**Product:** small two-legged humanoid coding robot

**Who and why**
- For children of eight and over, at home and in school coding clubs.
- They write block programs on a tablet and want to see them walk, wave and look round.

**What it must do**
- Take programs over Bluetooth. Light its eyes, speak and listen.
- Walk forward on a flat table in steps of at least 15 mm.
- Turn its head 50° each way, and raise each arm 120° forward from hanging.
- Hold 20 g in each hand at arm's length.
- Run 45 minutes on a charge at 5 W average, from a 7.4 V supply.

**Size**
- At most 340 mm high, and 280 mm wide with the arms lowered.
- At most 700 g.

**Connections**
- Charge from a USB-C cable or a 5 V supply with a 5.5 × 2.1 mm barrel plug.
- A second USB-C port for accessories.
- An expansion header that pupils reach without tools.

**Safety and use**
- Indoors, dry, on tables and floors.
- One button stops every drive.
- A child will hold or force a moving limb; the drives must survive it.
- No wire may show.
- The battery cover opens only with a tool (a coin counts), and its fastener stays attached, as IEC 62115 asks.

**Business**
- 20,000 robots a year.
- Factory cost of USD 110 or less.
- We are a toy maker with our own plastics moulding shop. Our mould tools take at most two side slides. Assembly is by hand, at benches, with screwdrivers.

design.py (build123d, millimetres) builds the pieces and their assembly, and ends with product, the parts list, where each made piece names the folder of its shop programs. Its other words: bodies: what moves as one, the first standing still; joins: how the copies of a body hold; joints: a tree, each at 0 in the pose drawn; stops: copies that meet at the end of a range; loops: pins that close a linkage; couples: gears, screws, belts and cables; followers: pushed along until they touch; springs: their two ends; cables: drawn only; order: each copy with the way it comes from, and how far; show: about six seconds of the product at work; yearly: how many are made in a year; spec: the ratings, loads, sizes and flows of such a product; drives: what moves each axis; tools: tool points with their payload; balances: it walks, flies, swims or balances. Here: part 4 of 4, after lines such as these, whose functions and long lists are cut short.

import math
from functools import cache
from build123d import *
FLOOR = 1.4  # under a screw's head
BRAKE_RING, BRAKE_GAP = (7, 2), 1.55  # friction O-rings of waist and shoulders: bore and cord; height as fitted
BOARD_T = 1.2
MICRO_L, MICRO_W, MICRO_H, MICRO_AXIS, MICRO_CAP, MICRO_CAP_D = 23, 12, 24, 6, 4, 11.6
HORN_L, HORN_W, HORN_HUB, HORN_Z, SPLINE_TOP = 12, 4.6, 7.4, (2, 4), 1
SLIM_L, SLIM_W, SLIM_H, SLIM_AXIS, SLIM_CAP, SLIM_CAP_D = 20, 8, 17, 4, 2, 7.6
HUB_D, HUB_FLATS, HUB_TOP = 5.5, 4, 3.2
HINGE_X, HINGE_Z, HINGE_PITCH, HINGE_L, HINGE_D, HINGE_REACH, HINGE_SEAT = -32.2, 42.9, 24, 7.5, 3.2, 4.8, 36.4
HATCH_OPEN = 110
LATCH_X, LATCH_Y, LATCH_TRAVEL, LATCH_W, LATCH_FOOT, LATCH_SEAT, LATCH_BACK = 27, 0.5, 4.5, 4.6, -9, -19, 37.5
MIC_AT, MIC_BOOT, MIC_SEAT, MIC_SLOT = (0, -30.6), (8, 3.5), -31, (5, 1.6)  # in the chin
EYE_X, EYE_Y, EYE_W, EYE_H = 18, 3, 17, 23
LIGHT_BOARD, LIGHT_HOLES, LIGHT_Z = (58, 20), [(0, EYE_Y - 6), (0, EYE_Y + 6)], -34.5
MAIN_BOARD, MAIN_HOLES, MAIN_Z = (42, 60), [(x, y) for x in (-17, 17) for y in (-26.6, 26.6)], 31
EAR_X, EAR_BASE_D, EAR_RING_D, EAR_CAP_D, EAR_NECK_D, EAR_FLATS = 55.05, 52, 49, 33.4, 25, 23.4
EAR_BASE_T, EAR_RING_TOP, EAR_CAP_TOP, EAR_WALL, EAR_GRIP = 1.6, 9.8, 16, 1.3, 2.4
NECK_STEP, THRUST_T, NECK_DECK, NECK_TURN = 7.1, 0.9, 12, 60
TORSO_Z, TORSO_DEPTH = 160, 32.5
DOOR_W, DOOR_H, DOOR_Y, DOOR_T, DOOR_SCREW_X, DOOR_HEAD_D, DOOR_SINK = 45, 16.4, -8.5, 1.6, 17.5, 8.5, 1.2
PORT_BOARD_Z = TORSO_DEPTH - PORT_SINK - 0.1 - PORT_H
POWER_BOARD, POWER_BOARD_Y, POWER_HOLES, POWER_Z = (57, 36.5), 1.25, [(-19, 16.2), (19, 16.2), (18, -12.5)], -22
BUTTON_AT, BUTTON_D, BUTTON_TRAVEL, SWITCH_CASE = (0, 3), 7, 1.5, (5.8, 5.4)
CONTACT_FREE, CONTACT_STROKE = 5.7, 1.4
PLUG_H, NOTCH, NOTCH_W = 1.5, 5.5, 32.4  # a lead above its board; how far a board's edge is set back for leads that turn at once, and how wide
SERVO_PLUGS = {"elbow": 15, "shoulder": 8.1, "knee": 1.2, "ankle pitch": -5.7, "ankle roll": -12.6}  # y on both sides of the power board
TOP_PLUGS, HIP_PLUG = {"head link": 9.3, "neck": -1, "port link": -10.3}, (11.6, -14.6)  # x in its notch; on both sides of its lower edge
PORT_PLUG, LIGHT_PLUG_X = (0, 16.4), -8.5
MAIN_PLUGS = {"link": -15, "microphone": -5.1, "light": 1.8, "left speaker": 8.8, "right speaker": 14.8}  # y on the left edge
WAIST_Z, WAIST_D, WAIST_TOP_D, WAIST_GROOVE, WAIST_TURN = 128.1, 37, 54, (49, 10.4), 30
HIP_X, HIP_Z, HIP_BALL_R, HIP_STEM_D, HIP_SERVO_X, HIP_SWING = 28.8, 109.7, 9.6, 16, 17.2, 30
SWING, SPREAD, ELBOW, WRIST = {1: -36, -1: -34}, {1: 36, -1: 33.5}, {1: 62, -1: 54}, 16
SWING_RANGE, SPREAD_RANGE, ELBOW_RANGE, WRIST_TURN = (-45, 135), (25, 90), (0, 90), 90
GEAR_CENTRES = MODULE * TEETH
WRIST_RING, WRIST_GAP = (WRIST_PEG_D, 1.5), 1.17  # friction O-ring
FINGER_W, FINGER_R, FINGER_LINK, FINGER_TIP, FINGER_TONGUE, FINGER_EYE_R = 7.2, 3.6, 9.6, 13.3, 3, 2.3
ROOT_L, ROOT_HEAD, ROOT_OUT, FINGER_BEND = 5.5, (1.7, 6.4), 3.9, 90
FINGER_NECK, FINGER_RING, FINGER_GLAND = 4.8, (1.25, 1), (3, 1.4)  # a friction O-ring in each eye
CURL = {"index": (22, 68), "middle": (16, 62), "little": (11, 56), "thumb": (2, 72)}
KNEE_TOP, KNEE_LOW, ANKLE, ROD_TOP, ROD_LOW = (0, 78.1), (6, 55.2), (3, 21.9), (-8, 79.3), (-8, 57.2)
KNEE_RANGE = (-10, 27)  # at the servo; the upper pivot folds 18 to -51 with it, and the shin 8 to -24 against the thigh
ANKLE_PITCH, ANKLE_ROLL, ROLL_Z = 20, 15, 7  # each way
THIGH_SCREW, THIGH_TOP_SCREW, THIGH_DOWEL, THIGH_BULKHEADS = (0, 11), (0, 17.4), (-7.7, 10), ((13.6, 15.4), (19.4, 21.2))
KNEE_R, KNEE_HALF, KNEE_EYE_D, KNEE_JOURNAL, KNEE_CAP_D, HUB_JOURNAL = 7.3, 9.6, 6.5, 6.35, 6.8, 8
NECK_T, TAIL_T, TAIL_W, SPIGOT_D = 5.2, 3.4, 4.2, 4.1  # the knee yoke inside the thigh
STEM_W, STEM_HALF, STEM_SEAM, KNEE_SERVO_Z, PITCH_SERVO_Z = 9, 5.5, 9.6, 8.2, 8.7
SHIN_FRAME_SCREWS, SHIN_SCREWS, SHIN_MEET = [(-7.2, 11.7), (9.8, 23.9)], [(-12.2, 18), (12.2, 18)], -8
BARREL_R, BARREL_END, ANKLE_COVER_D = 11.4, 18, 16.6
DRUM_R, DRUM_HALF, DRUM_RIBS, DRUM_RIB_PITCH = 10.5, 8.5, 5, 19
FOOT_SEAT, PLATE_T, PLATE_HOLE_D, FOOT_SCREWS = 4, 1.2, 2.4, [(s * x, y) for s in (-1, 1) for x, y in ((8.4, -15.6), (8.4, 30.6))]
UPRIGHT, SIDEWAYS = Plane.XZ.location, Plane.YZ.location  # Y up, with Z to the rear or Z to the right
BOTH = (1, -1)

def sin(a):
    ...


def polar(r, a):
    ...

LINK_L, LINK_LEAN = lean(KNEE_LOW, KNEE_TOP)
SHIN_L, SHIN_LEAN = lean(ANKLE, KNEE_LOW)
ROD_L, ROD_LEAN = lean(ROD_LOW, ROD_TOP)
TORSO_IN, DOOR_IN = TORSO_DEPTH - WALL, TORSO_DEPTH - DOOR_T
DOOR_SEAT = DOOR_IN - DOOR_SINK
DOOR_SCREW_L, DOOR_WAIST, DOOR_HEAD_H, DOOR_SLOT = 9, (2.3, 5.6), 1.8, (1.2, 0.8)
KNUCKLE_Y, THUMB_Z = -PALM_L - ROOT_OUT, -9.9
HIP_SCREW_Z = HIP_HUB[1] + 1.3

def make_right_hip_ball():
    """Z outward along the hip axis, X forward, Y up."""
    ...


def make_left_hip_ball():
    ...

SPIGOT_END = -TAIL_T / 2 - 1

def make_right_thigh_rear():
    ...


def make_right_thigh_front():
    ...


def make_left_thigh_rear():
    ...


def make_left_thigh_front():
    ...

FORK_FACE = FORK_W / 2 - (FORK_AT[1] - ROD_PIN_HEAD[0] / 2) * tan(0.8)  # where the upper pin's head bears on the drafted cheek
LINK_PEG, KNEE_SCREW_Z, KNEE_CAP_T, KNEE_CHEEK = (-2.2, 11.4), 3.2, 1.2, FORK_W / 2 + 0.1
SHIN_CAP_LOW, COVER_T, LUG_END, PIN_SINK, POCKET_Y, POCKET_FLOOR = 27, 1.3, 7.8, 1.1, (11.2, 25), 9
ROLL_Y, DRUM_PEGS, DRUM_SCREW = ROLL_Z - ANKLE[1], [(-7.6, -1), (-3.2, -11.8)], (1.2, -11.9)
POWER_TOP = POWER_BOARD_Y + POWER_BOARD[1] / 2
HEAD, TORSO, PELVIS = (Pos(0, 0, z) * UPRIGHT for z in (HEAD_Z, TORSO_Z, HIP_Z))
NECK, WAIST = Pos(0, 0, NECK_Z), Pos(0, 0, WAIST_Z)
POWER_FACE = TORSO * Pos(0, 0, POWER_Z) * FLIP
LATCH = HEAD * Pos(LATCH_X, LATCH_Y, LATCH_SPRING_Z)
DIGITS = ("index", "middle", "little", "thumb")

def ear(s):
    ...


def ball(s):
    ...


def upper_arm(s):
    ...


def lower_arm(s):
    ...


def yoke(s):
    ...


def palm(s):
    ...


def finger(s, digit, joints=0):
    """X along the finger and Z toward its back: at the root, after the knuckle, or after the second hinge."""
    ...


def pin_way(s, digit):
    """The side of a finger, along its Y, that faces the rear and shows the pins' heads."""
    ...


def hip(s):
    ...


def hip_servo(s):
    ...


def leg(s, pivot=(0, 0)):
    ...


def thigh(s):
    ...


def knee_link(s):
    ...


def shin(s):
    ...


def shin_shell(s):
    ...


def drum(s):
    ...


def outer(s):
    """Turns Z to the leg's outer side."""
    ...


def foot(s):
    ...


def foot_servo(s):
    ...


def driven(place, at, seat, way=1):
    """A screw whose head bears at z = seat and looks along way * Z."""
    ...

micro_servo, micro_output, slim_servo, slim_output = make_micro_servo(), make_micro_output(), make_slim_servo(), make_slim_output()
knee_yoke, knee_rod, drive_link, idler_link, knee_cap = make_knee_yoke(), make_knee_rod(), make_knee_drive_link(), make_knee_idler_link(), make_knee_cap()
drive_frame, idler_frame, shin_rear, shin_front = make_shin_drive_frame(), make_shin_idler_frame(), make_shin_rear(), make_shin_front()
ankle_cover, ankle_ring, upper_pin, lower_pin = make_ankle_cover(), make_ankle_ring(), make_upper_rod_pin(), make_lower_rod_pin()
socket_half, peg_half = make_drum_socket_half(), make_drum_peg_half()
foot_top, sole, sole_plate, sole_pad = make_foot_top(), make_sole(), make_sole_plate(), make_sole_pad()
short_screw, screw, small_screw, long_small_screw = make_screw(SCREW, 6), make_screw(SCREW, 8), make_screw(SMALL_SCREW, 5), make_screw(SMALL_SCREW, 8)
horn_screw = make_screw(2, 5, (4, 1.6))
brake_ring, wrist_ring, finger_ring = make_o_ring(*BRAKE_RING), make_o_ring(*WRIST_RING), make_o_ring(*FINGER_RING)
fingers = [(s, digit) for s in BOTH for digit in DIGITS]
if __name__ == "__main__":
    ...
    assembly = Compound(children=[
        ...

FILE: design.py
        *[finger(*f, k) * Rot(-90, 0, 0) * Pos(0, 0, (FINGER_TONGUE - FINGER_GLAND[1]) / 2) * finger_ring for f in fingers for k in (1, 2)],  # Finger O-ring
        *[hip_servo(s) * slim_servo for s in BOTH],  # Hip servo
        *[hip_servo(s) * slim_output for s in BOTH],  # Hip servo output
        hip(1) * make_right_hip_ball(),  # Right hip ball-1
        hip(-1) * make_left_hip_ball(),  # Left hip ball-1
        *[driven(hip(s), (0, 0), s * HIP_SCREW_Z, s) * horn_screw for s in BOTH],  # Hip horn screw
        thigh(1) * make_right_thigh_rear(),  # Right thigh rear-1
        thigh(1) * make_right_thigh_front(),  # Right thigh front-1
        thigh(-1) * make_left_thigh_rear(),  # Left thigh rear-1
        thigh(-1) * make_left_thigh_front(),  # Left thigh front-1
        *[driven(thigh(s), THIGH_SCREW, SPIGOT_END - 0.2 - FLOOR, -1) * screw for s in BOTH],  # Thigh screw
        *[driven(thigh(s), THIGH_TOP_SCREW, -TAIL_T / 2 - FLOOR, -1) * long_small_screw for s in BOTH],  # Thigh top screw
        *[thigh(s) * knee_yoke for s in BOTH],  # Knee yoke
        *[leg(s, ROD_LOW) * SIDEWAYS * Rot(0, 0, ROD_LEAN) * knee_rod for s in BOTH],  # Knee rod
        *[leg(s, ROD_TOP) * SIDEWAYS * outer(s) * Pos(0, 0, FORK_FACE) * upper_pin for s in BOTH],  # Upper rod pin
        *[leg(s, ROD_LOW) * SIDEWAYS * outer(s) * Pos(0, 0, LUG_END - PIN_SINK) * lower_pin for s in BOTH],  # Lower rod pin
        *[knee_link(s) * drive_link for s in BOTH],  # Knee drive link
        *[knee_link(s) * idler_link for s in BOTH],  # Knee idler link
        *[driven(knee_link(s), (0, LINK_L), KNEE_SCREW_Z) * screw for s in BOTH],  # Knee screw
        *[driven(knee_link(s), (0, LINK_L), w * (KNEE_HALF - KNEE_CAP_T), w) * knee_cap for s in BOTH for w in BOTH],  # Knee cap
        *[shin(s) * Pos(0, SHIN_L, KNEE_SERVO_Z) * Rot(0, 0, -90) * slim_servo for s in BOTH],  # Knee servo
        *[knee_link(s) * Pos(0, 0, KNEE_SERVO_Z) * Rot(0, 0, -90) * slim_output for s in BOTH],  # Knee servo output
        *[shin(s) * drive_frame for s in BOTH],  # Shin drive frame
        *[shin(s) * idler_frame for s in BOTH],  # Shin idler frame
        *[driven(shin(s), at, 1 + FLOOR) * small_screw for s in BOTH for at in SHIN_FRAME_SCREWS],  # Shin frame screw
        *[shin(s) * Pos(0, 0, PITCH_SERVO_Z) * Rot(0, 0, 90) * slim_servo for s in BOTH],  # Ankle pitch servo
        *[drum(s) * Pos(0, 0, PITCH_SERVO_Z) * Rot(0, 0, 90) * slim_output for s in BOTH],  # Ankle pitch servo output
        *[driven(shin(s), (0, 0), w * (BARREL_END - COVER_T), w) * ankle_cover for s in BOTH for w in BOTH],  # Ankle cover
        *[driven(drum(s), (0, 0), w * DRUM_HALF, w) * ankle_ring for s in BOTH for w in BOTH],  # Ankle ring
        *[shin_shell(s) * shin_rear for s in BOTH],  # Shin rear
        *[shin_shell(s) * shin_front for s in BOTH],  # Shin front
        *[driven(shin_shell(s), at, SHIN_MEET - FLOOR, -1) * small_screw for s in BOTH for at in SHIN_SCREWS],  # Shin screw
        *[drum(s) * socket_half for s in BOTH],  # Drum socket half
        *[drum(s) * peg_half for s in BOTH],  # Drum peg half
        *[driven(drum(s), DRUM_SCREW, FLOOR) * small_screw for s in BOTH],  # Drum screw
        *[foot_servo(s) * slim_servo for s in BOTH],  # Ankle roll servo
        *[foot_servo(s) * Rot(0, 0, 90) * slim_output for s in BOTH],  # Ankle roll servo output
        *[foot(s) * foot_top for s in BOTH],  # Foot top
        *[foot(s) * sole for s in BOTH],  # Sole
        *[foot(s) * Pos(0, 0, FOOT_SEAT) * sole_plate for s in BOTH],  # Sole plate
        *[driven(foot(s), at, FOOT_SEAT - FLOOR, -1) * screw for s in BOTH for at in FOOT_SCREWS],  # Foot screw
        *[foot(s) * sole_pad for s in BOTH],  # Sole pad
    ])


# ================================================================ product
GREY, YELLOW, BLACK, DARK = "#cfcfd0 plastic", "#eaa714 plastic", "#2e2e30 plastic", "#77777a plastic"
POM = "acetal (POM)"
MADE = [
    ("ABS", GREY, "Head rear, Head front, Hatch, Pelvis rear, Pelvis front, Upper arm rear, Upper arm front, Hand back, Right palm, Left palm, "
                  "Right thigh rear, Right thigh front, Left thigh rear, Left thigh front, Foot top"),
    ("ABS", YELLOW, "Ear ring, Latch knob, Torso rear, Torso front, Battery door, Right forearm rear, Right forearm front, Left forearm rear, Left forearm front, "
                    "Shin rear, Shin front"),
    ("ABS", BLACK, "Latch slider, Ear base, Ear cap, Neck collar, Neck tube, Torso frame, Waist ring, Waist post, Shoulder collar, Inner elbow yoke, "
                   "Outer elbow yoke, Cuff, Shin drive frame, Shin idler frame, Sole"),
    ("rubber", BLACK, "Knee cap, Ankle cover"),
    ("ABS", DARK, "Crown plate"),
    ("PA6", BLACK, "Antenna, Right ball rear, Right ball front, Left ball rear, Left ball front, Finger root, Finger link, Finger tip, Right hip ball, Left hip ball"),
    ("PA6-GF30", BLACK, "Knee drive link, Knee idler link, Drum socket half, Drum peg half"),
    ("PA6", "white plastic", "Elbow pinion"),
    (POM, "white plastic", "Elbow gear"),
    (POM, BLACK, "Thrust ring"),
    (POM, "#a9a9ab plastic", "Ankle ring"),
    ("PC", "#15171c plastic", "Face window"),
    ("PC", "#7fdcf5 plastic", "Eye lens"),
    ("zinc", "nickel", "Knee yoke, Knee rod"),
    ("cold-heading steel C10C", "nickel", "Finger pin, Upper rod pin, Lower rod pin, Door screw"),
    ("spring steel", "steel", "Latch spring"),
    ("galvanised steel DX51D", "zinc steel", "Sole plate"),
    ("rubber", "black rubber", "Sole pad"),
    ("FR4", "green", "Main board, Light board, Port board, Power board"),
]
MICRO = "high-voltage micro servo 23 x 12 x 24, 7.4 V, 0.2 N m at 0.5 A stalled, metal gears 300:1, overload clutch, potentiometer"
SLIM = "high-voltage coreless wing servo 20 x 8 x 17, 7.4 V, 0.2 N m at 0.6 A stalled, steel gears 350:1, overload clutch, potentiometer"
HINGE, SWITCH = "miniature cranked hinge 7.5 x 3.2 with 110 degree stop", "latching push switch 5.8 x 5.8 with round cap, two poles on six pins, 30 V 0.1 A"


def tapped(top, bottom):
    return [{"male": False, "d": 2, "pitch": 0.4, "from": [0, 0, top], "to": [0, 0, bottom]}]


BOUGHT = [
    ("Neck servo, Shoulder servo", {"bought": MICRO, "finish": "#24386e plastic", "grams": 12}),
    ("Neck servo output, Shoulder servo output", {"bought": MICRO, "finish": "white plastic", "grams": 1, "threads": tapped(SPLINE_TOP, SPLINE_TOP - 4.4)}),
    ("Elbow servo, Hip servo, Knee servo, Ankle pitch servo, Ankle roll servo", {"bought": SLIM, "finish": BLACK, "grams": 6.7}),
    ("Elbow servo output, Hip servo output, Knee servo output, Ankle pitch servo output, Ankle roll servo output",
     {"bought": SLIM, "finish": "brass", "grams": 0.5, "threads": tapped(HUB_TOP, -1.8)}),
    ("Battery", {"bought": "lithium polymer battery 2S 7.4 V 0.6 Ah 15C, cased, with protection, balancer, thermistor and three contact pads",
                 "finish": "#3a6fc4 plastic", "grams": 36}),
    ("Battery contacts", {"bought": f"spring contact strip, 7 pins at 2.54, 3.5 A a pin, free height {CONTACT_FREE}, stroke {CONTACT_STROKE}",
                          "finish": "brass", "grams": 0.7}),
    ("Speaker", {"bought": "speaker 20 x 4, 8 ohm 0.5 W", "finish": "blackened steel", "grams": 2.5}),
    ("Microphone", {"bought": "electret microphone 6 x 2.7 in a rubber boot 8 x 3.5, 2 V 0.5 mA", "finish": "black rubber", "material": "rubber", "grams": 0.4}),
    ("USB-C socket", {"bought": "USB Type-C receptacle, upright, 10.5 high, 5 V 3 A", "finish": "steel", "grams": 0.8}),
    ("Charge jack", {"bought": "DC jack 5.5 x 2.1, upright, 10.5 high, 5 V 2 A", "finish": "blackened steel", "grams": 1.5}),
    ("Power switch", {"bought": SWITCH, "finish": BLACK, "grams": 0.3}),
    ("Power button", {"bought": SWITCH, "finish": BLACK, "grams": 0.2}),
    ("Hinge fixed leaf, Hinge moving leaf", {"bought": HINGE, "finish": "blackened steel", "material": "steel", "grams": 0.5}),
    ("Pelvis screw, Torso screw, Head screw, Shoulder screw, Thigh screw, Knee screw, Foot screw", {"bought": "TAPPING 2x8"}),
    ("Port board screw, Power board screw, Neck servo screw, Neck stop screw, Light board screw, Main board screw", {"bought": "TAPPING 2x6"}),
    ("Thigh top screw", {"bought": "TAPPING 1.4x8"}),
    ("Pelvis top screw, Crown screw, Hinge screw, Ear screw, Yoke screw, Forearm screw, Palm screw, Shin frame screw, Shin screw, Drum screw",
     {"bought": "TAPPING 1.4x5"}),
    ("Upper arm screw", {"bought": "TAPPING 1.4x5", "finish": "blackened steel"}),
    ("Waist screw", {"bought": "TAPPING 2.9x6.5"}),
    ("Waist washer", {"bought": "ISO7089 M4"}),
    ("Neck horn screw", {"bought": "ISO7045 M2x8"}),  # both with a nylon locking patch
    ("Hip horn screw", {"bought": "ISO7045 M2x5"}),
    ("Door insert", {"bought": "INSERT M3x4"}),
    ("Waist O-ring, Shoulder O-ring", {"bought": "ORING {}x{}".format(*BRAKE_RING)}),
    ("Wrist O-ring", {"bought": "ORING {}x{}".format(*WRIST_RING)}),
    ("Finger O-ring", {"bought": "ORING {}x{}".format(*FINGER_RING)}),
]
pieces = {name: {"folder": name.lower().replace(" ", "_"), "material": material, "finish": finish}
          for material, finish, names in MADE for name in names.split(", ")}
pieces |= {name: dict(words) for names, words in BOUGHT for name in names.split(", ")}
pieces["Door screw"]["threads"] = [{"male": True, "d": 3, "pitch": 0.5, "from": [0, 0, -DOOR_SCREW_L], "to": [0, 0, -DOOR_WAIST[1]]}]
pieces["Battery door"]["threads"] = [{"male": False, "d": 3, "pitch": 0.5, "from": [DOOR_SCREW_X, 0, TORSO_DEPTH - DOOR_SINK], "to": [DOOR_SCREW_X, 0, DOOR_SEAT]}]
bodies = {"pelvis": ["Pelvis rear-1"]}
joins, joints, stops, loops, couples, followers, springs, drives, cables = ([] for _ in range(9))


def copies(names, *numbers):
    return [f"{name}-{k}" for name in names.split(", ") for k in numbers or (1,)]


def spot(place, *point):
    return [round(v, 3) for v in (place * Pos(*point)).position]


def way(place, *vector):
    return [round(v, 5) for v in ((place * Pos(*vector)).position - place.position).normalized()]


def joint(name, on, moves, held, place, axis, travel=None, kind="hinge", **words):
    bodies[moves] = held
    joints.append({"name": name, "type": kind, "on": on, "moves": moves, "at": spot(place, 0, 0, 0), "axis": way(place, *axis), **words})
    if travel:
        joints[-1]["range"] = [round(v, 2) for v in travel]


def stopped(*pairs):
    """What meets at the two ends of the last joint; one pair may serve both."""
    stops.extend({"joint": joints[-1]["name"], "at": at, "between": pair} for at, pair in zip(joints[-1]["range"], pairs * 2))


def servo(name, k, torque, speed):
    drives.append({"joint": joints[-1]["name"], "by": copies(f"{name} servo, {name} servo output", k), "rated": torque[0], "peak": torque[1], "speed": speed})


def joined(how, *pairs):
    joins.extend([*pair, how] for pair in pairs)


def put(names, place=None, *vector, travel=40, **words):
    """A step of the assembly: the copies come from that side of the place."""
    return {"put": names, **({"from": way(place, *vector), "travel": travel} if place else {}), **words}


def group(name, steps, place, *vector, travel=60):
    return [{"group": name, "steps": steps}, put([f"@{name}"], place, *vector, travel=travel)]


X, Y, Z, MINUS_Y, MINUS_Z = (1, 0, 0), (0, 1, 0), (0, 0, 1), (0, -1, 0), (0, 0, -1)
MICRO_TORQUE, SLIM_TORQUE, BODY_SPEED, ARM_SPEED = (0.07, 0.2), (0.07, 0.2), 120, 180  # N m rated and stalled; degrees a second
ELBOW_TORQUE = (0.065, 0.18)  # less the loss in its gear pair
SIDES = ((1, 1, "right"), (-1, 2, "left"))

# ---------------------------------------------------------------- joints of the trunk and head
joint("waist", "pelvis", "torso", [
    *copies("Torso rear, Torso front, Torso frame, Waist ring, Battery door, Door screw, Door insert, Battery, Port board, Charge jack, Power board, Power switch, "
            "Battery contacts, Neck collar, Thrust ring, Neck servo output, Neck horn screw, Neck stop screw"),
    *copies("USB-C socket, Port board screw, Shoulder servo, Shoulder collar", 1, 2), *copies("Power board screw", 1, 2, 3),
    *copies("Torso screw", 1, 2, 3, 4)],
    WAIST, Z, (-WAIST_TURN, WAIST_TURN), holds_by=copies("Waist O-ring, Waist ring"))
stopped(copies("Waist ring, Waist post"))
joint("button", "torso", "button", ["Power button-1"], POWER_FACE * Pos(*BUTTON_AT, BOARD_T), MINUS_Z, (0, BUTTON_TRAVEL), "slide",
      holds_by=copies("Power button, Power switch"))
stopped(copies("Power button, Power switch"))
joint("neck", "torso", "head", [
    *copies("Head rear, Head front, Neck tube, Neck servo, Crown plate, Face window, Light board, Main board, Microphone"),
    *copies("Neck servo screw, Eye lens, Light board screw, Hinge fixed leaf, Ear base, Speaker, Ear ring, Ear cap, Antenna", 1, 2),
    *copies("Head screw, Crown screw, Main board screw, Ear screw", 1, 2, 3, 4), *copies("Hinge screw", 3, 4)], NECK, Z, (-NECK_TURN, NECK_TURN))
servo("Neck", 1, MICRO_TORQUE, BODY_SPEED)
joint("hatch", "head", "hatch", ["Hatch-1", "Latch spring-1", *copies("Hinge moving leaf, Hinge screw", 1, 2)], HEAD * Pos(HINGE_X, 0, HINGE_Z), MINUS_Y,
      (0, HATCH_OPEN), after={"latch": LATCH_TRAVEL}, holds_by="hand")
stopped(copies("Hatch, Head rear"), copies("Hinge moving leaf, Hinge fixed leaf"))
joint("latch", "hatch", "latch", copies("Latch slider, Latch knob"), LATCH, MINUS_Y, (0, LATCH_TRAVEL), "slide")
stopped(copies("Latch slider, Hatch"))
springs.append({"copy": "Latch spring-1", "from": ["hatch", spot(LATCH, 0, LATCH_SEAT - LATCH_Y, 0)], "to": ["latch", spot(LATCH, 0, LATCH_FOOT - LATCH_Y, 0)]})
joined("press", copies("Door insert, Torso rear"))  # set in hot, so that the plastic flows round its knurl
joined("press", copies("Microphone, Head front"))
joined("glue", copies("Face window, Head front"), copies("Latch knob, Latch slider"), *(copies("Ear cap, Ear ring", k) for k in (1, 2)))
joined("solder", copies("Charge jack, Port board"), copies("Power switch, Power board"), copies("Battery contacts, Power board"),
       *([socket, "Port board-1"] for socket in copies("USB-C socket", 1, 2)))

# ---------------------------------------------------------------- joints of the arms
for s, k, side in SIDES:
    Side, twice = side.title(), (2 * k - 1, 2 * k)
    ball_halves, forearm_halves = copies(f"{Side} ball rear, {Side} ball front"), copies(f"{Side} forearm rear, {Side} forearm front")
    joint(f"{side} shoulder", "torso", f"{side} ball", [*ball_halves, *copies("Shoulder servo output, Shoulder screw, Shoulder O-ring", k)], ball(s), X,
          [a - SWING[s] for a in SWING_RANGE])
    servo("Shoulder", k, MICRO_TORQUE, ARM_SPEED)
    joint(f"{side} spread", f"{side} ball", f"{side} upper arm", [*copies("Upper arm rear, Upper arm front, Elbow gear", k),
            *copies("Upper arm screw", *twice)],
          ball(s), (0, 0, s), [a - SPREAD[s] for a in SPREAD_RANGE], holds_by=copies("Shoulder O-ring, Upper arm rear", k))
    stopped([f"Upper arm rear-{k}", ball_halves[0]])
    joint(f"{side} elbow", f"{side} upper arm", f"{side} forearm",
          [*forearm_halves, *copies("Inner elbow yoke, Outer elbow yoke, Elbow servo, Cuff, Wrist O-ring", k), *copies("Yoke screw, Forearm screw", *twice)],
          lower_arm(s), X, [a - ELBOW[s] for a in ELBOW_RANGE])
    servo("Elbow", k, ELBOW_TORQUE, ARM_SPEED)
    joint(f"{side} pinion", f"{side} forearm", f"{side} pinion", copies("Elbow pinion, Elbow servo output", k), lower_arm(s) * Pos(0, -GEAR_CENTRES), X)
    couples.append({"follows": f"{side} pinion", "drive": f"{side} elbow", "ratio": 1, "between": copies("Elbow pinion, Elbow gear", k), "planet": True})
    joint(f"{side} wrist", f"{side} forearm", f"{side} hand", [f"{Side} palm-1", *copies("Hand back, Palm screw", k),
            *copies("Finger root", *range(4 * k - 3, 4 * k + 1)), *copies("Finger O-ring", *range(8 * k - 7, 8 * k, 2))],
          palm(s), (0, s, 0), (-WRIST_TURN - WRIST, WRIST_TURN - WRIST), holds_by=copies("Wrist O-ring, Hand back", k))
    stopped(copies("Hand back, Cuff", k))
    joined("press", copies("Elbow pinion, Elbow servo output", k))  # a push fit: its flats drive it and the yoke shuts it in
    for n, digit in enumerate(DIGITS, 4 * k - 3):
        (root, link, tip), name = copies("Finger root, Finger link, Finger tip", n), f"{side} {digit}"
        pins, rings = copies("Finger pin", 2 * n - 1, 2 * n), copies("Finger O-ring", 2 * n - 1, 2 * n)
        joint(f"{name} knuckle", f"{side} hand", f"{name} link", [link, *pins], finger(s, digit, 1), Y, (-CURL[digit][0], FINGER_BEND - CURL[digit][0]),
              holds_by=[rings[0], pins[0]], after={f"{name} tip": -CURL[digit][1]})
        stopped([link, root])
        joint(f"{name} tip", f"{name} link", f"{name} tip", [tip, rings[1]], finger(s, digit, 2), Y, (-CURL[digit][1], FINGER_BEND - CURL[digit][1]),
              holds_by=[rings[1], pins[1]])
        stopped([tip, link])
        joined("press", *([pin, link] for pin in pins))

# ---------------------------------------------------------------- joints of the legs
for s, k, side in SIDES:
    Side, twice = side.title(), (2 * k - 1, 2 * k)
    joint(f"{side} hip", "pelvis", f"{side} thigh", [*copies(f"{Side} hip ball, {Side} thigh rear, {Side} thigh front"),
          *copies("Hip servo output, Hip horn screw, Thigh screw, Thigh top screw, Knee yoke, Upper rod pin", k)], hip(s), Z, (-HIP_SWING, HIP_SWING))
    servo("Hip", k, SLIM_TORQUE, BODY_SPEED)
    joint(f"{side} upper knee", f"{side} thigh", f"{side} knee link", [*copies("Knee drive link, Knee idler link, Knee screw, Knee servo output", k),
            *copies("Knee cap", *twice)],
          leg(s, KNEE_TOP), X)
    joint(f"{side} rod", f"{side} thigh", f"{side} rod", copies("Knee rod", k), leg(s, ROD_TOP), X)
    joint(f"{side} knee", f"{side} knee link", f"{side} shin", [
        *copies("Shin drive frame, Shin idler frame, Shin rear, Shin front, Knee servo, Ankle pitch servo, Lower rod pin", k),
        *copies("Ankle cover, Shin screw, Shin frame screw", *twice)], leg(s, KNEE_LOW), X, KNEE_RANGE)
    servo("Knee", k, SLIM_TORQUE, BODY_SPEED)
    loops.append({"between": [f"{side} rod", f"{side} shin"], "at": spot(leg(s, ROD_LOW), 0, 0, 0), "axis": way(leg(s), *X)})
    joint(f"{side} ankle pitch", f"{side} shin", f"{side} drum", [*copies("Ankle ring", *twice),
          *copies("Drum socket half, Drum peg half, Drum screw, Ankle pitch servo output, Ankle roll servo output", k)], drum(s), Z, (-ANKLE_PITCH, ANKLE_PITCH))
    servo("Ankle pitch", k, SLIM_TORQUE, BODY_SPEED)
    joint(f"{side} ankle roll", f"{side} drum", f"{side} foot", [*copies("Sole, Foot top, Sole plate, Sole pad, Ankle roll servo", k),
            *copies("Foot screw", *range(4 * k - 3, 4 * k + 1))],
          foot_servo(s), MINUS_Z, (-ANKLE_ROLL, ANKLE_ROLL))
    servo("Ankle roll", k, SLIM_TORQUE, BODY_SPEED)
    joined("press", copies("Upper rod pin, Knee yoke", k), copies("Lower rod pin, Shin drive frame", k), copies("Lower rod pin, Shin idler frame", k))
    # push fits only: the shin frames shut them in, and the hubs drive by their flats
    joined("press", copies("Knee drive link, Knee servo output", k), copies("Drum socket half, Ankle pitch servo output", k))
    joined("press", *zip(copies("Knee cap, Ankle cover", *twice), copies("Knee drive link, Knee idler link, Shin drive frame, Shin idler frame", k)))
    joined("glue", copies("Sole pad, Sole", k))


# ---------------------------------------------------------------- order of assembly
def finger_steps(s, digit, n):
    pins = [put([f"Finger pin-{2 * n - 2 + j}"], finger(s, digit), 0, pin_way(s, digit), 0, travel=12) for j in (1, 2)]
    rings = [put([f"Finger O-ring-{2 * n - 2 + j}"], finger(s, digit), *Y, travel=4) for j in (1, 2)]
    return [rings[0], put(copies("Finger link", n), finger(s, digit, 1), *X, travel=12), pins[0],
            *group(f"fingertip {n}", [put(copies("Finger tip", n)), rings[1]], finger(s, digit, 2), *X, travel=12), pins[1]]


def hand_steps(s, k, side):
    steps = [put(copies("Hand back", k))]
    for n, digit in enumerate(DIGITS[:3], 4 * k - 3):
        steps += group(f"{side} {digit}", [put(copies("Finger root", n)), *finger_steps(s, digit, n)], palm(s), *MINUS_Z)
    return [*steps, *group(f"{side} palm", [put([f"{side.title()} palm-1"]), put(copies("Finger root", 4 * k), palm(s), *Z)], palm(s), *MINUS_Z),
            put(copies("Palm screw", k), palm(s), *Z), *finger_steps(s, "thumb", 4 * k), put(copies("Wrist O-ring", k), palm(s), *Y),
            put(copies("Cuff", k), palm(s), *Y)]


def arm_steps(s, k, side):
    Side, inward = side.title(), (yoke(s), *MINUS_Z)
    upper = [put(copies("Upper arm front", k)), put(copies("Upper arm rear", k), upper_arm(s), *Z), put(copies("Upper arm screw", 2 * k - 1, 2 * k),
            upper_arm(s), *Z),
             put(copies("Elbow gear", k), *inward)]
    elbow = [put(copies("Outer elbow yoke", k)), put(copies("Elbow servo, Elbow servo output", k), *inward), *group(f"{side} upper arm", upper, *inward),
             put(copies("Elbow pinion", k), *inward), put(copies("Inner elbow yoke", k), *inward), put(copies("Yoke screw", 2 * k - 1, 2 * k), *inward)]
    return [put([f"{Side} forearm rear-1"]), *group(f"{side} elbow", elbow, lower_arm(s), *MINUS_Z), *group(f"{side} hand", hand_steps(s, k, side),
            lower_arm(s), *MINUS_Z),
            put([f"{Side} forearm front-1"], lower_arm(s), *MINUS_Z), put(copies("Forearm screw", 2 * k - 1), lower_arm(s), *Z),
            put(copies("Forearm screw", 2 * k), lower_arm(s), *MINUS_Z),
            *group(f"{side} ball", [put([f"{Side} ball rear-1"]), put(copies("Shoulder O-ring", k), ball(s), *MINUS_Z)], ball(s), *Z),
            put([f"{Side} ball front-1"], ball(s), *MINUS_Z), put(copies("Shoulder screw", k), ball(s), *MINUS_Z), put(copies("Shoulder collar", k), ball(s),
                    -s, 0, 0)]


def leg_steps(s, k, side):
    Side, twice, across, back = side.title(), (2 * k - 1, 2 * k), (shin(s), *Z), (shin(s), *MINUS_Z)
    outside = (shin(s), 0, 0, s)
    ankle = [put(copies("Drum socket half", k)), put(copies("Ankle pitch servo, Ankle pitch servo output", k), *back), put(copies("Drum peg half", k), *back),
             put(copies("Drum screw", k), *across), put(copies("Ankle roll servo, Ankle roll servo output", k), foot(s), *Y)]
    shoe = [put(copies("Sole", k)), put(copies("Sole plate", k), foot(s), *Z), *group(f"{side} ankle", ankle, foot(s), *Z),
            put(copies("Foot top", k), foot(s), *Z),
            put(copies("Foot screw", *range(4 * k - 3, 4 * k + 1)), foot(s), *MINUS_Z), put(copies("Sole pad", k), foot(s), *MINUS_Z),
            put(copies("Ankle ring", twice[0]), *across), put(copies("Ankle ring", twice[1]), *back)]
    linkage = [put(copies("Knee yoke", k)), put(copies("Knee rod", k), leg(s), *MINUS_Y), put(copies("Upper rod pin", k), *outside)]
    knee = [put(copies("Knee idler link", k)), *group(f"{side} linkage", linkage, *across),
            *group(f"{side} knee drive", [put(copies("Knee drive link", k)), put(copies("Knee servo, Knee servo output", k), *back)], *across),
            put(copies("Knee screw", k), *across), put(copies("Knee cap", twice[0]), *across), put(copies("Knee cap", twice[1]), *back)]
    hip_unit = [put([f"{Side} hip ball-1"]), put(copies("Hip servo, Hip servo output", k), hip(s), 0, 0, -s), put(copies("Hip horn screw", k), hip(s), 0, 0, s)]
    return [put(copies("Shin idler frame", k)), *group(f"{side} foot", shoe, *across), *group(f"{side} knee", knee, *across),
            put(copies("Shin drive frame", k), *across), put(copies("Shin frame screw", *twice), *across), put(copies("Lower rod pin", k), *outside),
            put(copies("Ankle cover", twice[0]), *across), put(copies("Ankle cover", twice[1]), *back),
            put(copies("Shin rear", k), shin_shell(s), *Z), put(copies("Shin front", k), shin_shell(s), *MINUS_Z),
            put(copies("Shin screw", *twice), shin_shell(s), *MINUS_Z),
            put([f"{Side} thigh rear-1"], thigh(s), *Z), *group(f"{side} hip", hip_unit, thigh(s), *MINUS_Z), put([f"{Side} thigh front-1"], thigh(s),
                    *MINUS_Z),
            put(copies("Thigh screw, Thigh top screw", k), thigh(s), *MINUS_Z)]


def ear_steps(s, k):
    return [put(copies("Ear base", k)), *(put(names, ear(s), *Z) for names in (
        copies("Speaker", k), copies("Ear ring", k), copies("Ear screw", 2 * k - 1, 2 * k), copies("Antenna", k), copies("Ear cap", k)))]


FRONT, REAR, ABOVE, BELOW = (TORSO, *MINUS_Z), (TORSO, *Z), (TORSO, *Y), (TORSO, *MINUS_Y)
QUARTER_TURN = {"at": spot(NECK, 0, 0, 0), "axis": list(Z), "angle": 90}
neck_steps = [put(["Neck collar-1"]), put(["Thrust ring-1"], *ABOVE, turn=QUARTER_TURN), put(["Neck tube-1"], *ABOVE, turn=QUARTER_TURN),
              *(put(names, *ABOVE) for names in (["Neck stop screw-1"], copies("Neck servo, Neck servo output"), copies("Neck servo screw", 1, 2))),
              put(["Neck horn screw-1"], *BELOW)]
face_steps = [put(["Head front-1"]), put(copies("Eye lens", 1, 2), *FRONT), put(["Face window-1"], *FRONT), put(["Light board-1"], *REAR),
              put(copies("Light board screw", 1, 2), *REAR), put(["Microphone-1"], *REAR)]
head_steps = [put(["Head rear-1"]), put(["Hatch-1"], *REAR), *(put(copies("Hinge fixed leaf, Hinge moving leaf", k), *FRONT) for k in (1, 2)),
              put(copies("Hinge screw", 1, 2, 3, 4), *FRONT),
              *group("latch", [put(["Latch slider-1"]), put(["Latch spring-1"], *BELOW)], *FRONT), put(["Latch knob-1"], *REAR),
              put(["Main board-1"], *FRONT), put(copies("Main board screw", 1, 2, 3, 4), *FRONT), *group("neck", neck_steps, *FRONT),
              *(step for s, k, side in SIDES for step in group(f"{side} ear", ear_steps(s, k), *FRONT)), *group("face", face_steps, *FRONT),
              put(copies("Head screw", 1, 2, 3, 4), *FRONT, travel=70),
              put(["Crown plate-1"], *ABOVE), put(copies("Crown screw", 1, 2), *REAR), put(copies("Crown screw", 3, 4), *FRONT)]
waist_steps = [put(["Waist post-1"]), *(put([name], *ABOVE) for name in copies("Waist O-ring, Waist ring, Waist washer, Waist screw"))]
pelvis_steps = [put(["Pelvis rear-1"]), *(step for side in SIDES for step in group(f"{side[2]} leg", leg_steps(*side), *FRONT, travel=100)),
                *group("waist", waist_steps, *FRONT),
                put(["Pelvis front-1"], *FRONT), put([*copies("Pelvis screw", 1, 2), "Pelvis top screw-1"], *FRONT)]
port_steps = [put(["Port board-1"]), put([*copies("USB-C socket", 1, 2), "Charge jack-1"], *REAR)]
frame_steps = [put(["Torso frame-1"]), *(put(copies("Shoulder servo, Shoulder servo output", k), *REAR) for k in (1, 2)),
               *group("power board", [put(["Power board-1"]), put(copies("Power switch, Power button"), *FRONT), put(["Battery contacts-1"], *REAR)], *FRONT),
               put(copies("Power board screw", 1, 2, 3), *FRONT),
               *(step for side in SIDES for step in group(f"{side[2]} arm", arm_steps(*side), ball(side[0]), side[0], 0, 0))]
order = [put(["Torso rear-1"]), put(["Door insert-1"], *REAR), *group("port board", port_steps, *FRONT), put(copies("Port board screw", 1, 2), *FRONT),
         *group("frame", frame_steps, *FRONT, travel=100), *group("head", head_steps, *FRONT, travel=100), *group("pelvis", pelvis_steps, *FRONT, travel=100),
         put(["Torso front-1"], *FRONT, travel=80), put(copies("Torso screw", 1, 2, 3, 4), *FRONT), put(["Battery-1"], *REAR, travel=70),
         put(["Battery door-1"], TORSO, 1, 0, 0.7, turn={"at": spot(TORSO, -DOOR_W / 2, DOOR_Y, DOOR_IN), "axis": way(TORSO, *MINUS_Y), "angle": 10}),
         put(["Door screw-1"], *REAR)]


# ---------------------------------------------------------------- cables
# Supply rails
#   VBUS    5 V 1.5 A from the left USB-C socket or the jack, through a Schottky diode each, to the 2S charger on the port board.
#   VBAT    7.4 V 9 A from the protected pack, through seven spring contacts (three plus, thermistor, three minus), a 10 A fuse and a
#           reverse-polarity FET on the power board. The charger feeds it with 0.3 A through the port link, whose 1 A plug lies behind
#           a resettable fuse of its own (holds 0.5 A, trips at 1 A).
#   VSERVO  VBAT through a FET that closes in 2 ms, and a shunt. All thirteen servos stalled take 10 x 0.6 + 3 x 0.5 = 7.5 A; with the 0.9 A
#           of the step-down that is 8.4 A. Each has a 1 A plug behind a resettable fuse of its own (holds 0.25 A, trips at 0.5 A).
#   +5V     5 V 2 A step-down for the logic alone. It goes up the head link (0.7 A, two ground cores) to the main board and the eyes, and through
#           the port link, a 0.5 A resettable fuse and a diode that blocks a charger, to the right (accessory) USB-C socket.
#   +3V3    one regulator on the power board (pulse driver, current monitor, motion sensor), one on the main board (ESP32-S3, microphone).
# The latching chest button enables the step-down and lies in the servo FET's gate drive: released, it cuts all but the charger.
# Drivers and inputs (each servo holds its own bridge and potentiometer; none has a brake)
#   All servos: PCA9685 on the power board, a three-core lead each to a plug on its edge. The controller reads their current from an INA219 on the
#   shunt; it backs off a limb that is held or meets the head, and opens the FET by a core of its own on a fall, a lasting stall or a low pack.
#   Speakers: in series on a MAX98357A on the main board, a two-core lead each. Eyes: two FETs on the light board, four-core lead to the main board.
#   Microphone: two-core lead to its amplifier on the main board.
#   Motion sensor, PCA9685 and INA219: I2C through the ten-core head link, which also carries USB and the accessory's two lines from the port link.
# Every lead is laid into an open shell or passes its way with the plug on.
SERVO_LEAD, SPEAKER_LEAD, LIGHT_LEAD = (0.6, "brown red orange"), (0.6, "red black"), (0.6, "red black blue white")  # each core's diameter; their colours
PORT_LEAD, HEAD_LEAD = (0.6, "red orange black green white blue yellow brown"), (0.6, "red black green white black blue yellow orange brown grey")


def lead(wires, *runs):
    """A bundle of cores through runs of (body, place, side, points); the side mirrors x."""
    points = [(body, (place * Pos(s * x, y, z)).position) for body, place, s, run in runs for x, y, z in run]
    steps = [b - a for (_, a), (_, b) in zip(points, points[1:])]
    ways = [(a / a.dot(a) + b / b.dot(b)).normalized() for a, b in zip(steps[:1] + steps, steps + steps[-1:])]
    d, colours, across = wires[0], wires[1].split(), [Plane((0, 0, 0), z_dir=ways[0]).x_dir]
    for to in ways[1:]:
        across.append((across[-1] - to * across[-1].dot(to)).normalized())
    for k, colour in enumerate(colours):
        u, v = polar(d / 2 / sin(180 / len(colours)), 360 * k / len(colours))
        through = [[body, [round(c, 2) for c in at + x * u + to.cross(x) * v], [round(c, 3) for c in to]] for (body, at), to, x in zip(points, ways, across)]
        cables.append({"d": d, "finish": f"{colour} plastic", "through": through})


def servo_plug(name):
    x, y, z = POWER_BOARD[0] / 2, SERVO_PLUGS[name], POWER_Z - BOARD_T - PLUG_H
    return [(x, y, z), (x + 1.5, y, z)]

def main_plug(name):
    x, y, z = -MAIN_BOARD[0] / 2, MAIN_PLUGS[name], MAIN_Z + PLUG_H
    return [(x, y, z), (x - 1.5, y, z), (x - 6, y, z - 4.5)]


def top_plug(name):
    x, y, z = TOP_PLUGS[name], POWER_TOP - NOTCH, POWER_Z - BOARD_T - PLUG_H
    return [(x, y, z), (x, y + 2.4, z + 1), (x, y + 4, z + 6)]


def down_the_leg(s, side, lane):
    """From the waist through hip ball, thigh and knee link into the shin; the three leads lie in lanes -1, 0 and 1."""
    off, out = 1.3 * lane, 0.6 - 1.2 * abs(lane)
    round_knee = [(x, LINK_L + y, s * 0.7 * lane) for x, y in (polar(4.7 + out, a) for a in (0, -50))]
    return [("pelvis", PELVIS, s, [(2.6 + off, 14.4, 7 - off / 3), (3.8 + off, 10.6, 5.8 - off / 2), (7.5, 7.4, 3 - off), (12.5, 6, 0.3 - off)]),
            (f"{side} thigh", hip(s), 1, [(off, 5.1, s * -11.4), (off, 4.8, s * -6), (off, 2.8, s * 2), (1 + off, -2, s * 7.8)]),
            (f"{side} thigh", thigh(s), s, [(1.6, 24.4, -2.4 - off), (2.9, 20.4, -3.2 - off), (3.6, 17.4, -3.4 - off), (4.4, 11.4, -3.8 - off),
                                            (2.4 + off * 0.6, 7.2, -4.6 - off * 0.6), (0.7 * lane, 3.6, -4.2 - out)]),
            (f"{side} knee link", knee_link(s), 1, [*round_knee, (1.5, 16, s * off), (1.5, 11, s * off), (4.2, 7.9, s * off)]),
            (f"{side} shin", shin(s), 1, [(6.2, 39.4, s * off), (6.6, 35, s * off), (6.4, 29, s * off)])]


for s, k, side in SIDES:
    lead(SERVO_LEAD, ("torso", TORSO, s, [*servo_plug("shoulder"), (34.6, 4.4, -19), (31.5, -3, -9), (26.6, -8, 1), (25.8, -8, 8), (23.5, -0.5, 12.5),
                                          (14, 5, 13), (9.6, 6, 9.6), (9.6, 6, 6)]))
    lead(SERVO_LEAD, ("torso", TORSO, s, [*servo_plug("elbow"), (34.4, 11.6, -20), (36, 4, -11), (37, -1.4, -4), (38, -2.2, 2.6)]),
         (f"{side} ball", ball(s), s, [(-18.8, -11, -0.6), (-18.8, -7, 0), (-18.2, -2.8, 0), (-14, -0.6, 0), (-9, -1.4, 0), (-5.8, -3, 0)]),
         (f"{side} upper arm", upper_arm(s), s, [(-5, -5.9, 0), (-1.2, -6.8, 0), (0, -11, 0), (0, -23, 0), (0, -32, 0), (0, -36.4, 0.2), (0, -40, 3.2), (0, -45, 4.8),
                                                 (0.8, -49.3, 1.7), (3.7, -49.8, 0.2)]),
         (f"{side} forearm", lower_arm(s), s, [(5.8, -5.3, 5.6), (6, -9, 6.7), (5.6, -14, 6.9), (5.4, -17.6, 6.2), (5.4, -18.1, SLIM_W / 2)]))
    lead(SERVO_LEAD, ("torso", TORSO, s, [(*HIP_PLUG, POWER_Z - BOARD_T - PLUG_H), (HIP_PLUG[0], -17.4, -24.2), (11.4, -18.3, -21), (9.6, -19.6, -15),
                                          (6, -25.5, -7.4), (3.5, -30.5, -6.6)]),
         ("pelvis", PELVIS, s, [(3.5, 14, -6.6), (3.5, 8, -6.8), (3.5, SLIM_W / 2, -7)]))
    lead(SERVO_LEAD, ("torso", TORSO, s, [*servo_plug("knee"), (35.6, -1.5, -19), (33, -6, -11), (27, -12.5, -5), (20, -19, 0), (9, -24, 4.4),
                                          (4.1, -30.5, 6.4)]),
         *down_the_leg(s, side, 1)[:-1], (f"{side} shin", shin(s), 1, [(6.2, 39.4, s * 1.3), (6.6, 35, s * 1.6), (6.3, 30, s * 2.2), (SLIM_W / 2, 27, s * 2.4)]))
    lead(SERVO_LEAD, ("torso", TORSO, s, [*servo_plug("ankle pitch"), (33.6, -5.6, -20), (31, -8, -12), (25.6, -14, -2), (19, -19.6, 2.5), (8, -23.6, 6),
                                          (2.6, -30.5, 7)]),
         *down_the_leg(s, side, 0), (f"{side} shin", shin(s), 1, [(6.4, 24, 0), (6.5, 15, 0), (6.2, 11, 0), (SLIM_W / 2, 9, 0)]))
    lead(SERVO_LEAD, ("torso", TORSO, s, [*servo_plug("ankle roll"), (32.4, -10.6, -20.6), (29.6, -10.4, -13), (24.4, -15, -1), (18, -19.8, 4.6), (7, -23.2, 7.6),
                                          (1.1, -30.5, 7.5)]),
         *down_the_leg(s, side, -1), (f"{side} shin", shin(s), 1, [(6.4, 24, s * -1.4), (6.5, 14, s * -1.5), (6.6, 8, s * -1.4)]),
         (f"{side} drum", drum(s), 1, [(*polar(r, a), 0) for r, a in ((7.2, 5), (7.4, -34), (10.2, -51))]),
         (f"{side} foot", foot(s), 1, [(0, 9.4, 12.5), (0, 11.4, ROLL_Z + SLIM_W / 2)]))
    lead(SPEAKER_LEAD, ("head", HEAD, 1, [*main_plug(f"{side} speaker"), (-26 + 6 * (s > 0), 9 + 2 * s, 14), (s * 38, 2, 2), (s * 48, 0, 0),
                                          (s * (EAR_X - EAR_GRIP), 0, 0)]))
lead(SERVO_LEAD, ("torso", TORSO, 1, [*top_plug("neck"), (-2, 20, -8), (-3, 26, 2), (-3, 33, 7), (-3, 40, 7.4)]),
     ("head", HEAD, 1, [(-3.2, -40, 8), (-5.4, -33.5, 8.4), (-8.6, -26, 6), (-9.2, -21.6, 1.6), (-MICRO_AXIS, -20.5, 0)]))
lead(SPEAKER_LEAD, ("head", HEAD, 1, [*main_plug("microphone"), (-25, -12, 10), (-18, -22, -10), (-5, -29, -20), (*MIC_AT, -24), (*MIC_AT, MIC_SEAT + MIC_BOOT[1])]))
lead(LIGHT_LEAD, ("head", HEAD, 1, [*main_plug("light"), (-24, 4, 10), (-14, 17, -20), (LIGHT_PLUG_X, 19.5, -31), (LIGHT_PLUG_X, 15.5, LIGHT_Z - PLUG_H),
                                    (LIGHT_PLUG_X, EYE_Y + LIGHT_BOARD[1] / 2, LIGHT_Z - PLUG_H)]))
lead(HEAD_LEAD, ("torso", TORSO, 1, [*top_plug("head link"), (6, 19.5, -8), (2, 25, 3), (0.6, 33, 7.5), (0.6, 40, 7.8)]),
     ("head", HEAD, 1, [(0.6, -39.5, 8.6), (-2, -32, 11), (-12, -25, 13), (-23, -19.5, 19), *main_plug("link")[::-1]]))
lead(PORT_LEAD, ("torso", TORSO, 1, [*top_plug("port link"), (-5.4, 17.4, -8), (-0.6, 14.6, 1), (0, 14, 7), (0, 15.6, 11.6),
                                     (*PORT_PLUG, PORT_BOARD_Z - BOARD_T - 4.2)]))

# ---------------------------------------------------------------- it waves, looks round, and walks four steps of about 22 mm
LEG_AXES = ("hip", "knee", "ankle pitch", "ankle roll")
STEP = [((-10, 2, 8, -1), (15, 21, 3, 10), 0.6),  # free leg, standing leg, seconds: the standing knee folds and draws the weight over its foot
        ((5, -7, -6, -5), (3, 11, 5, 5), 0.2),  # the free foot swings through, 3 mm off the floor
        ((5, 6, 1, -3), (3, 1, 0, -3), 0.3)]  # and lands
ARM_SWING = 15


def step_with(s):
    """A step of the right (1) or the left (-1) foot; the other side's arm swings forward."""
    keys = [{"move": {f"{side} {axis}": angle * (s if axis == "ankle roll" else 1) for side, row in zip(("right", "left")[::s], rows)
                      for axis, angle in zip(LEG_AXES, row)}, "seconds": seconds} for *rows, seconds in STEP]
    for t, _, side in SIDES:
        keys[0]["move"].update({"neck": 0, f"{side} shoulder": ARM_SWING * (1 - s * t), f"{side} elbow": -ARM_SWING * s * t})
    return keys


walk = [key for s in BOTH * 2 for key in step_with(s)]
show = [{"light": True, "seconds": 0.2},
        {"move": {"neck": -35, "right shoulder": 105, "right elbow": 20}, "seconds": 0.9},
        {"move": {"neck": 0, "right elbow": -30}, "seconds": 0.45},
        {"move": {"neck": 35, "right shoulder": 0, "right elbow": 0}, "seconds": 0.9},
        *walk[:-1], {"move": dict.fromkeys(walk[0]["move"], 0), "seconds": 0.6}]

product = {
    "name": "Small humanoid coding robot toy", "yearly": 20000, "pieces": pieces, "bodies": bodies, "joins": joins, "joints": joints, "stops": stops,
    "loops": loops, "couples": couples, "followers": followers, "springs": springs, "cables": cables, "order": order, "show": show, "drives": drives,
    "balances": True,  # it waddles: a foot is off the floor for a quarter of a second
    "tools": [{"on": f"Hand back-{k}", "at": spot(palm(s), 0, KNUCKLE_Y, -8), "payload_kg": 0.02} for s, k, _ in SIDES],
    "spec": {"size": [245, None, 300], "volts": 7.4, "watts": 5, "run_hours": 0.75, "grams": 600},
}
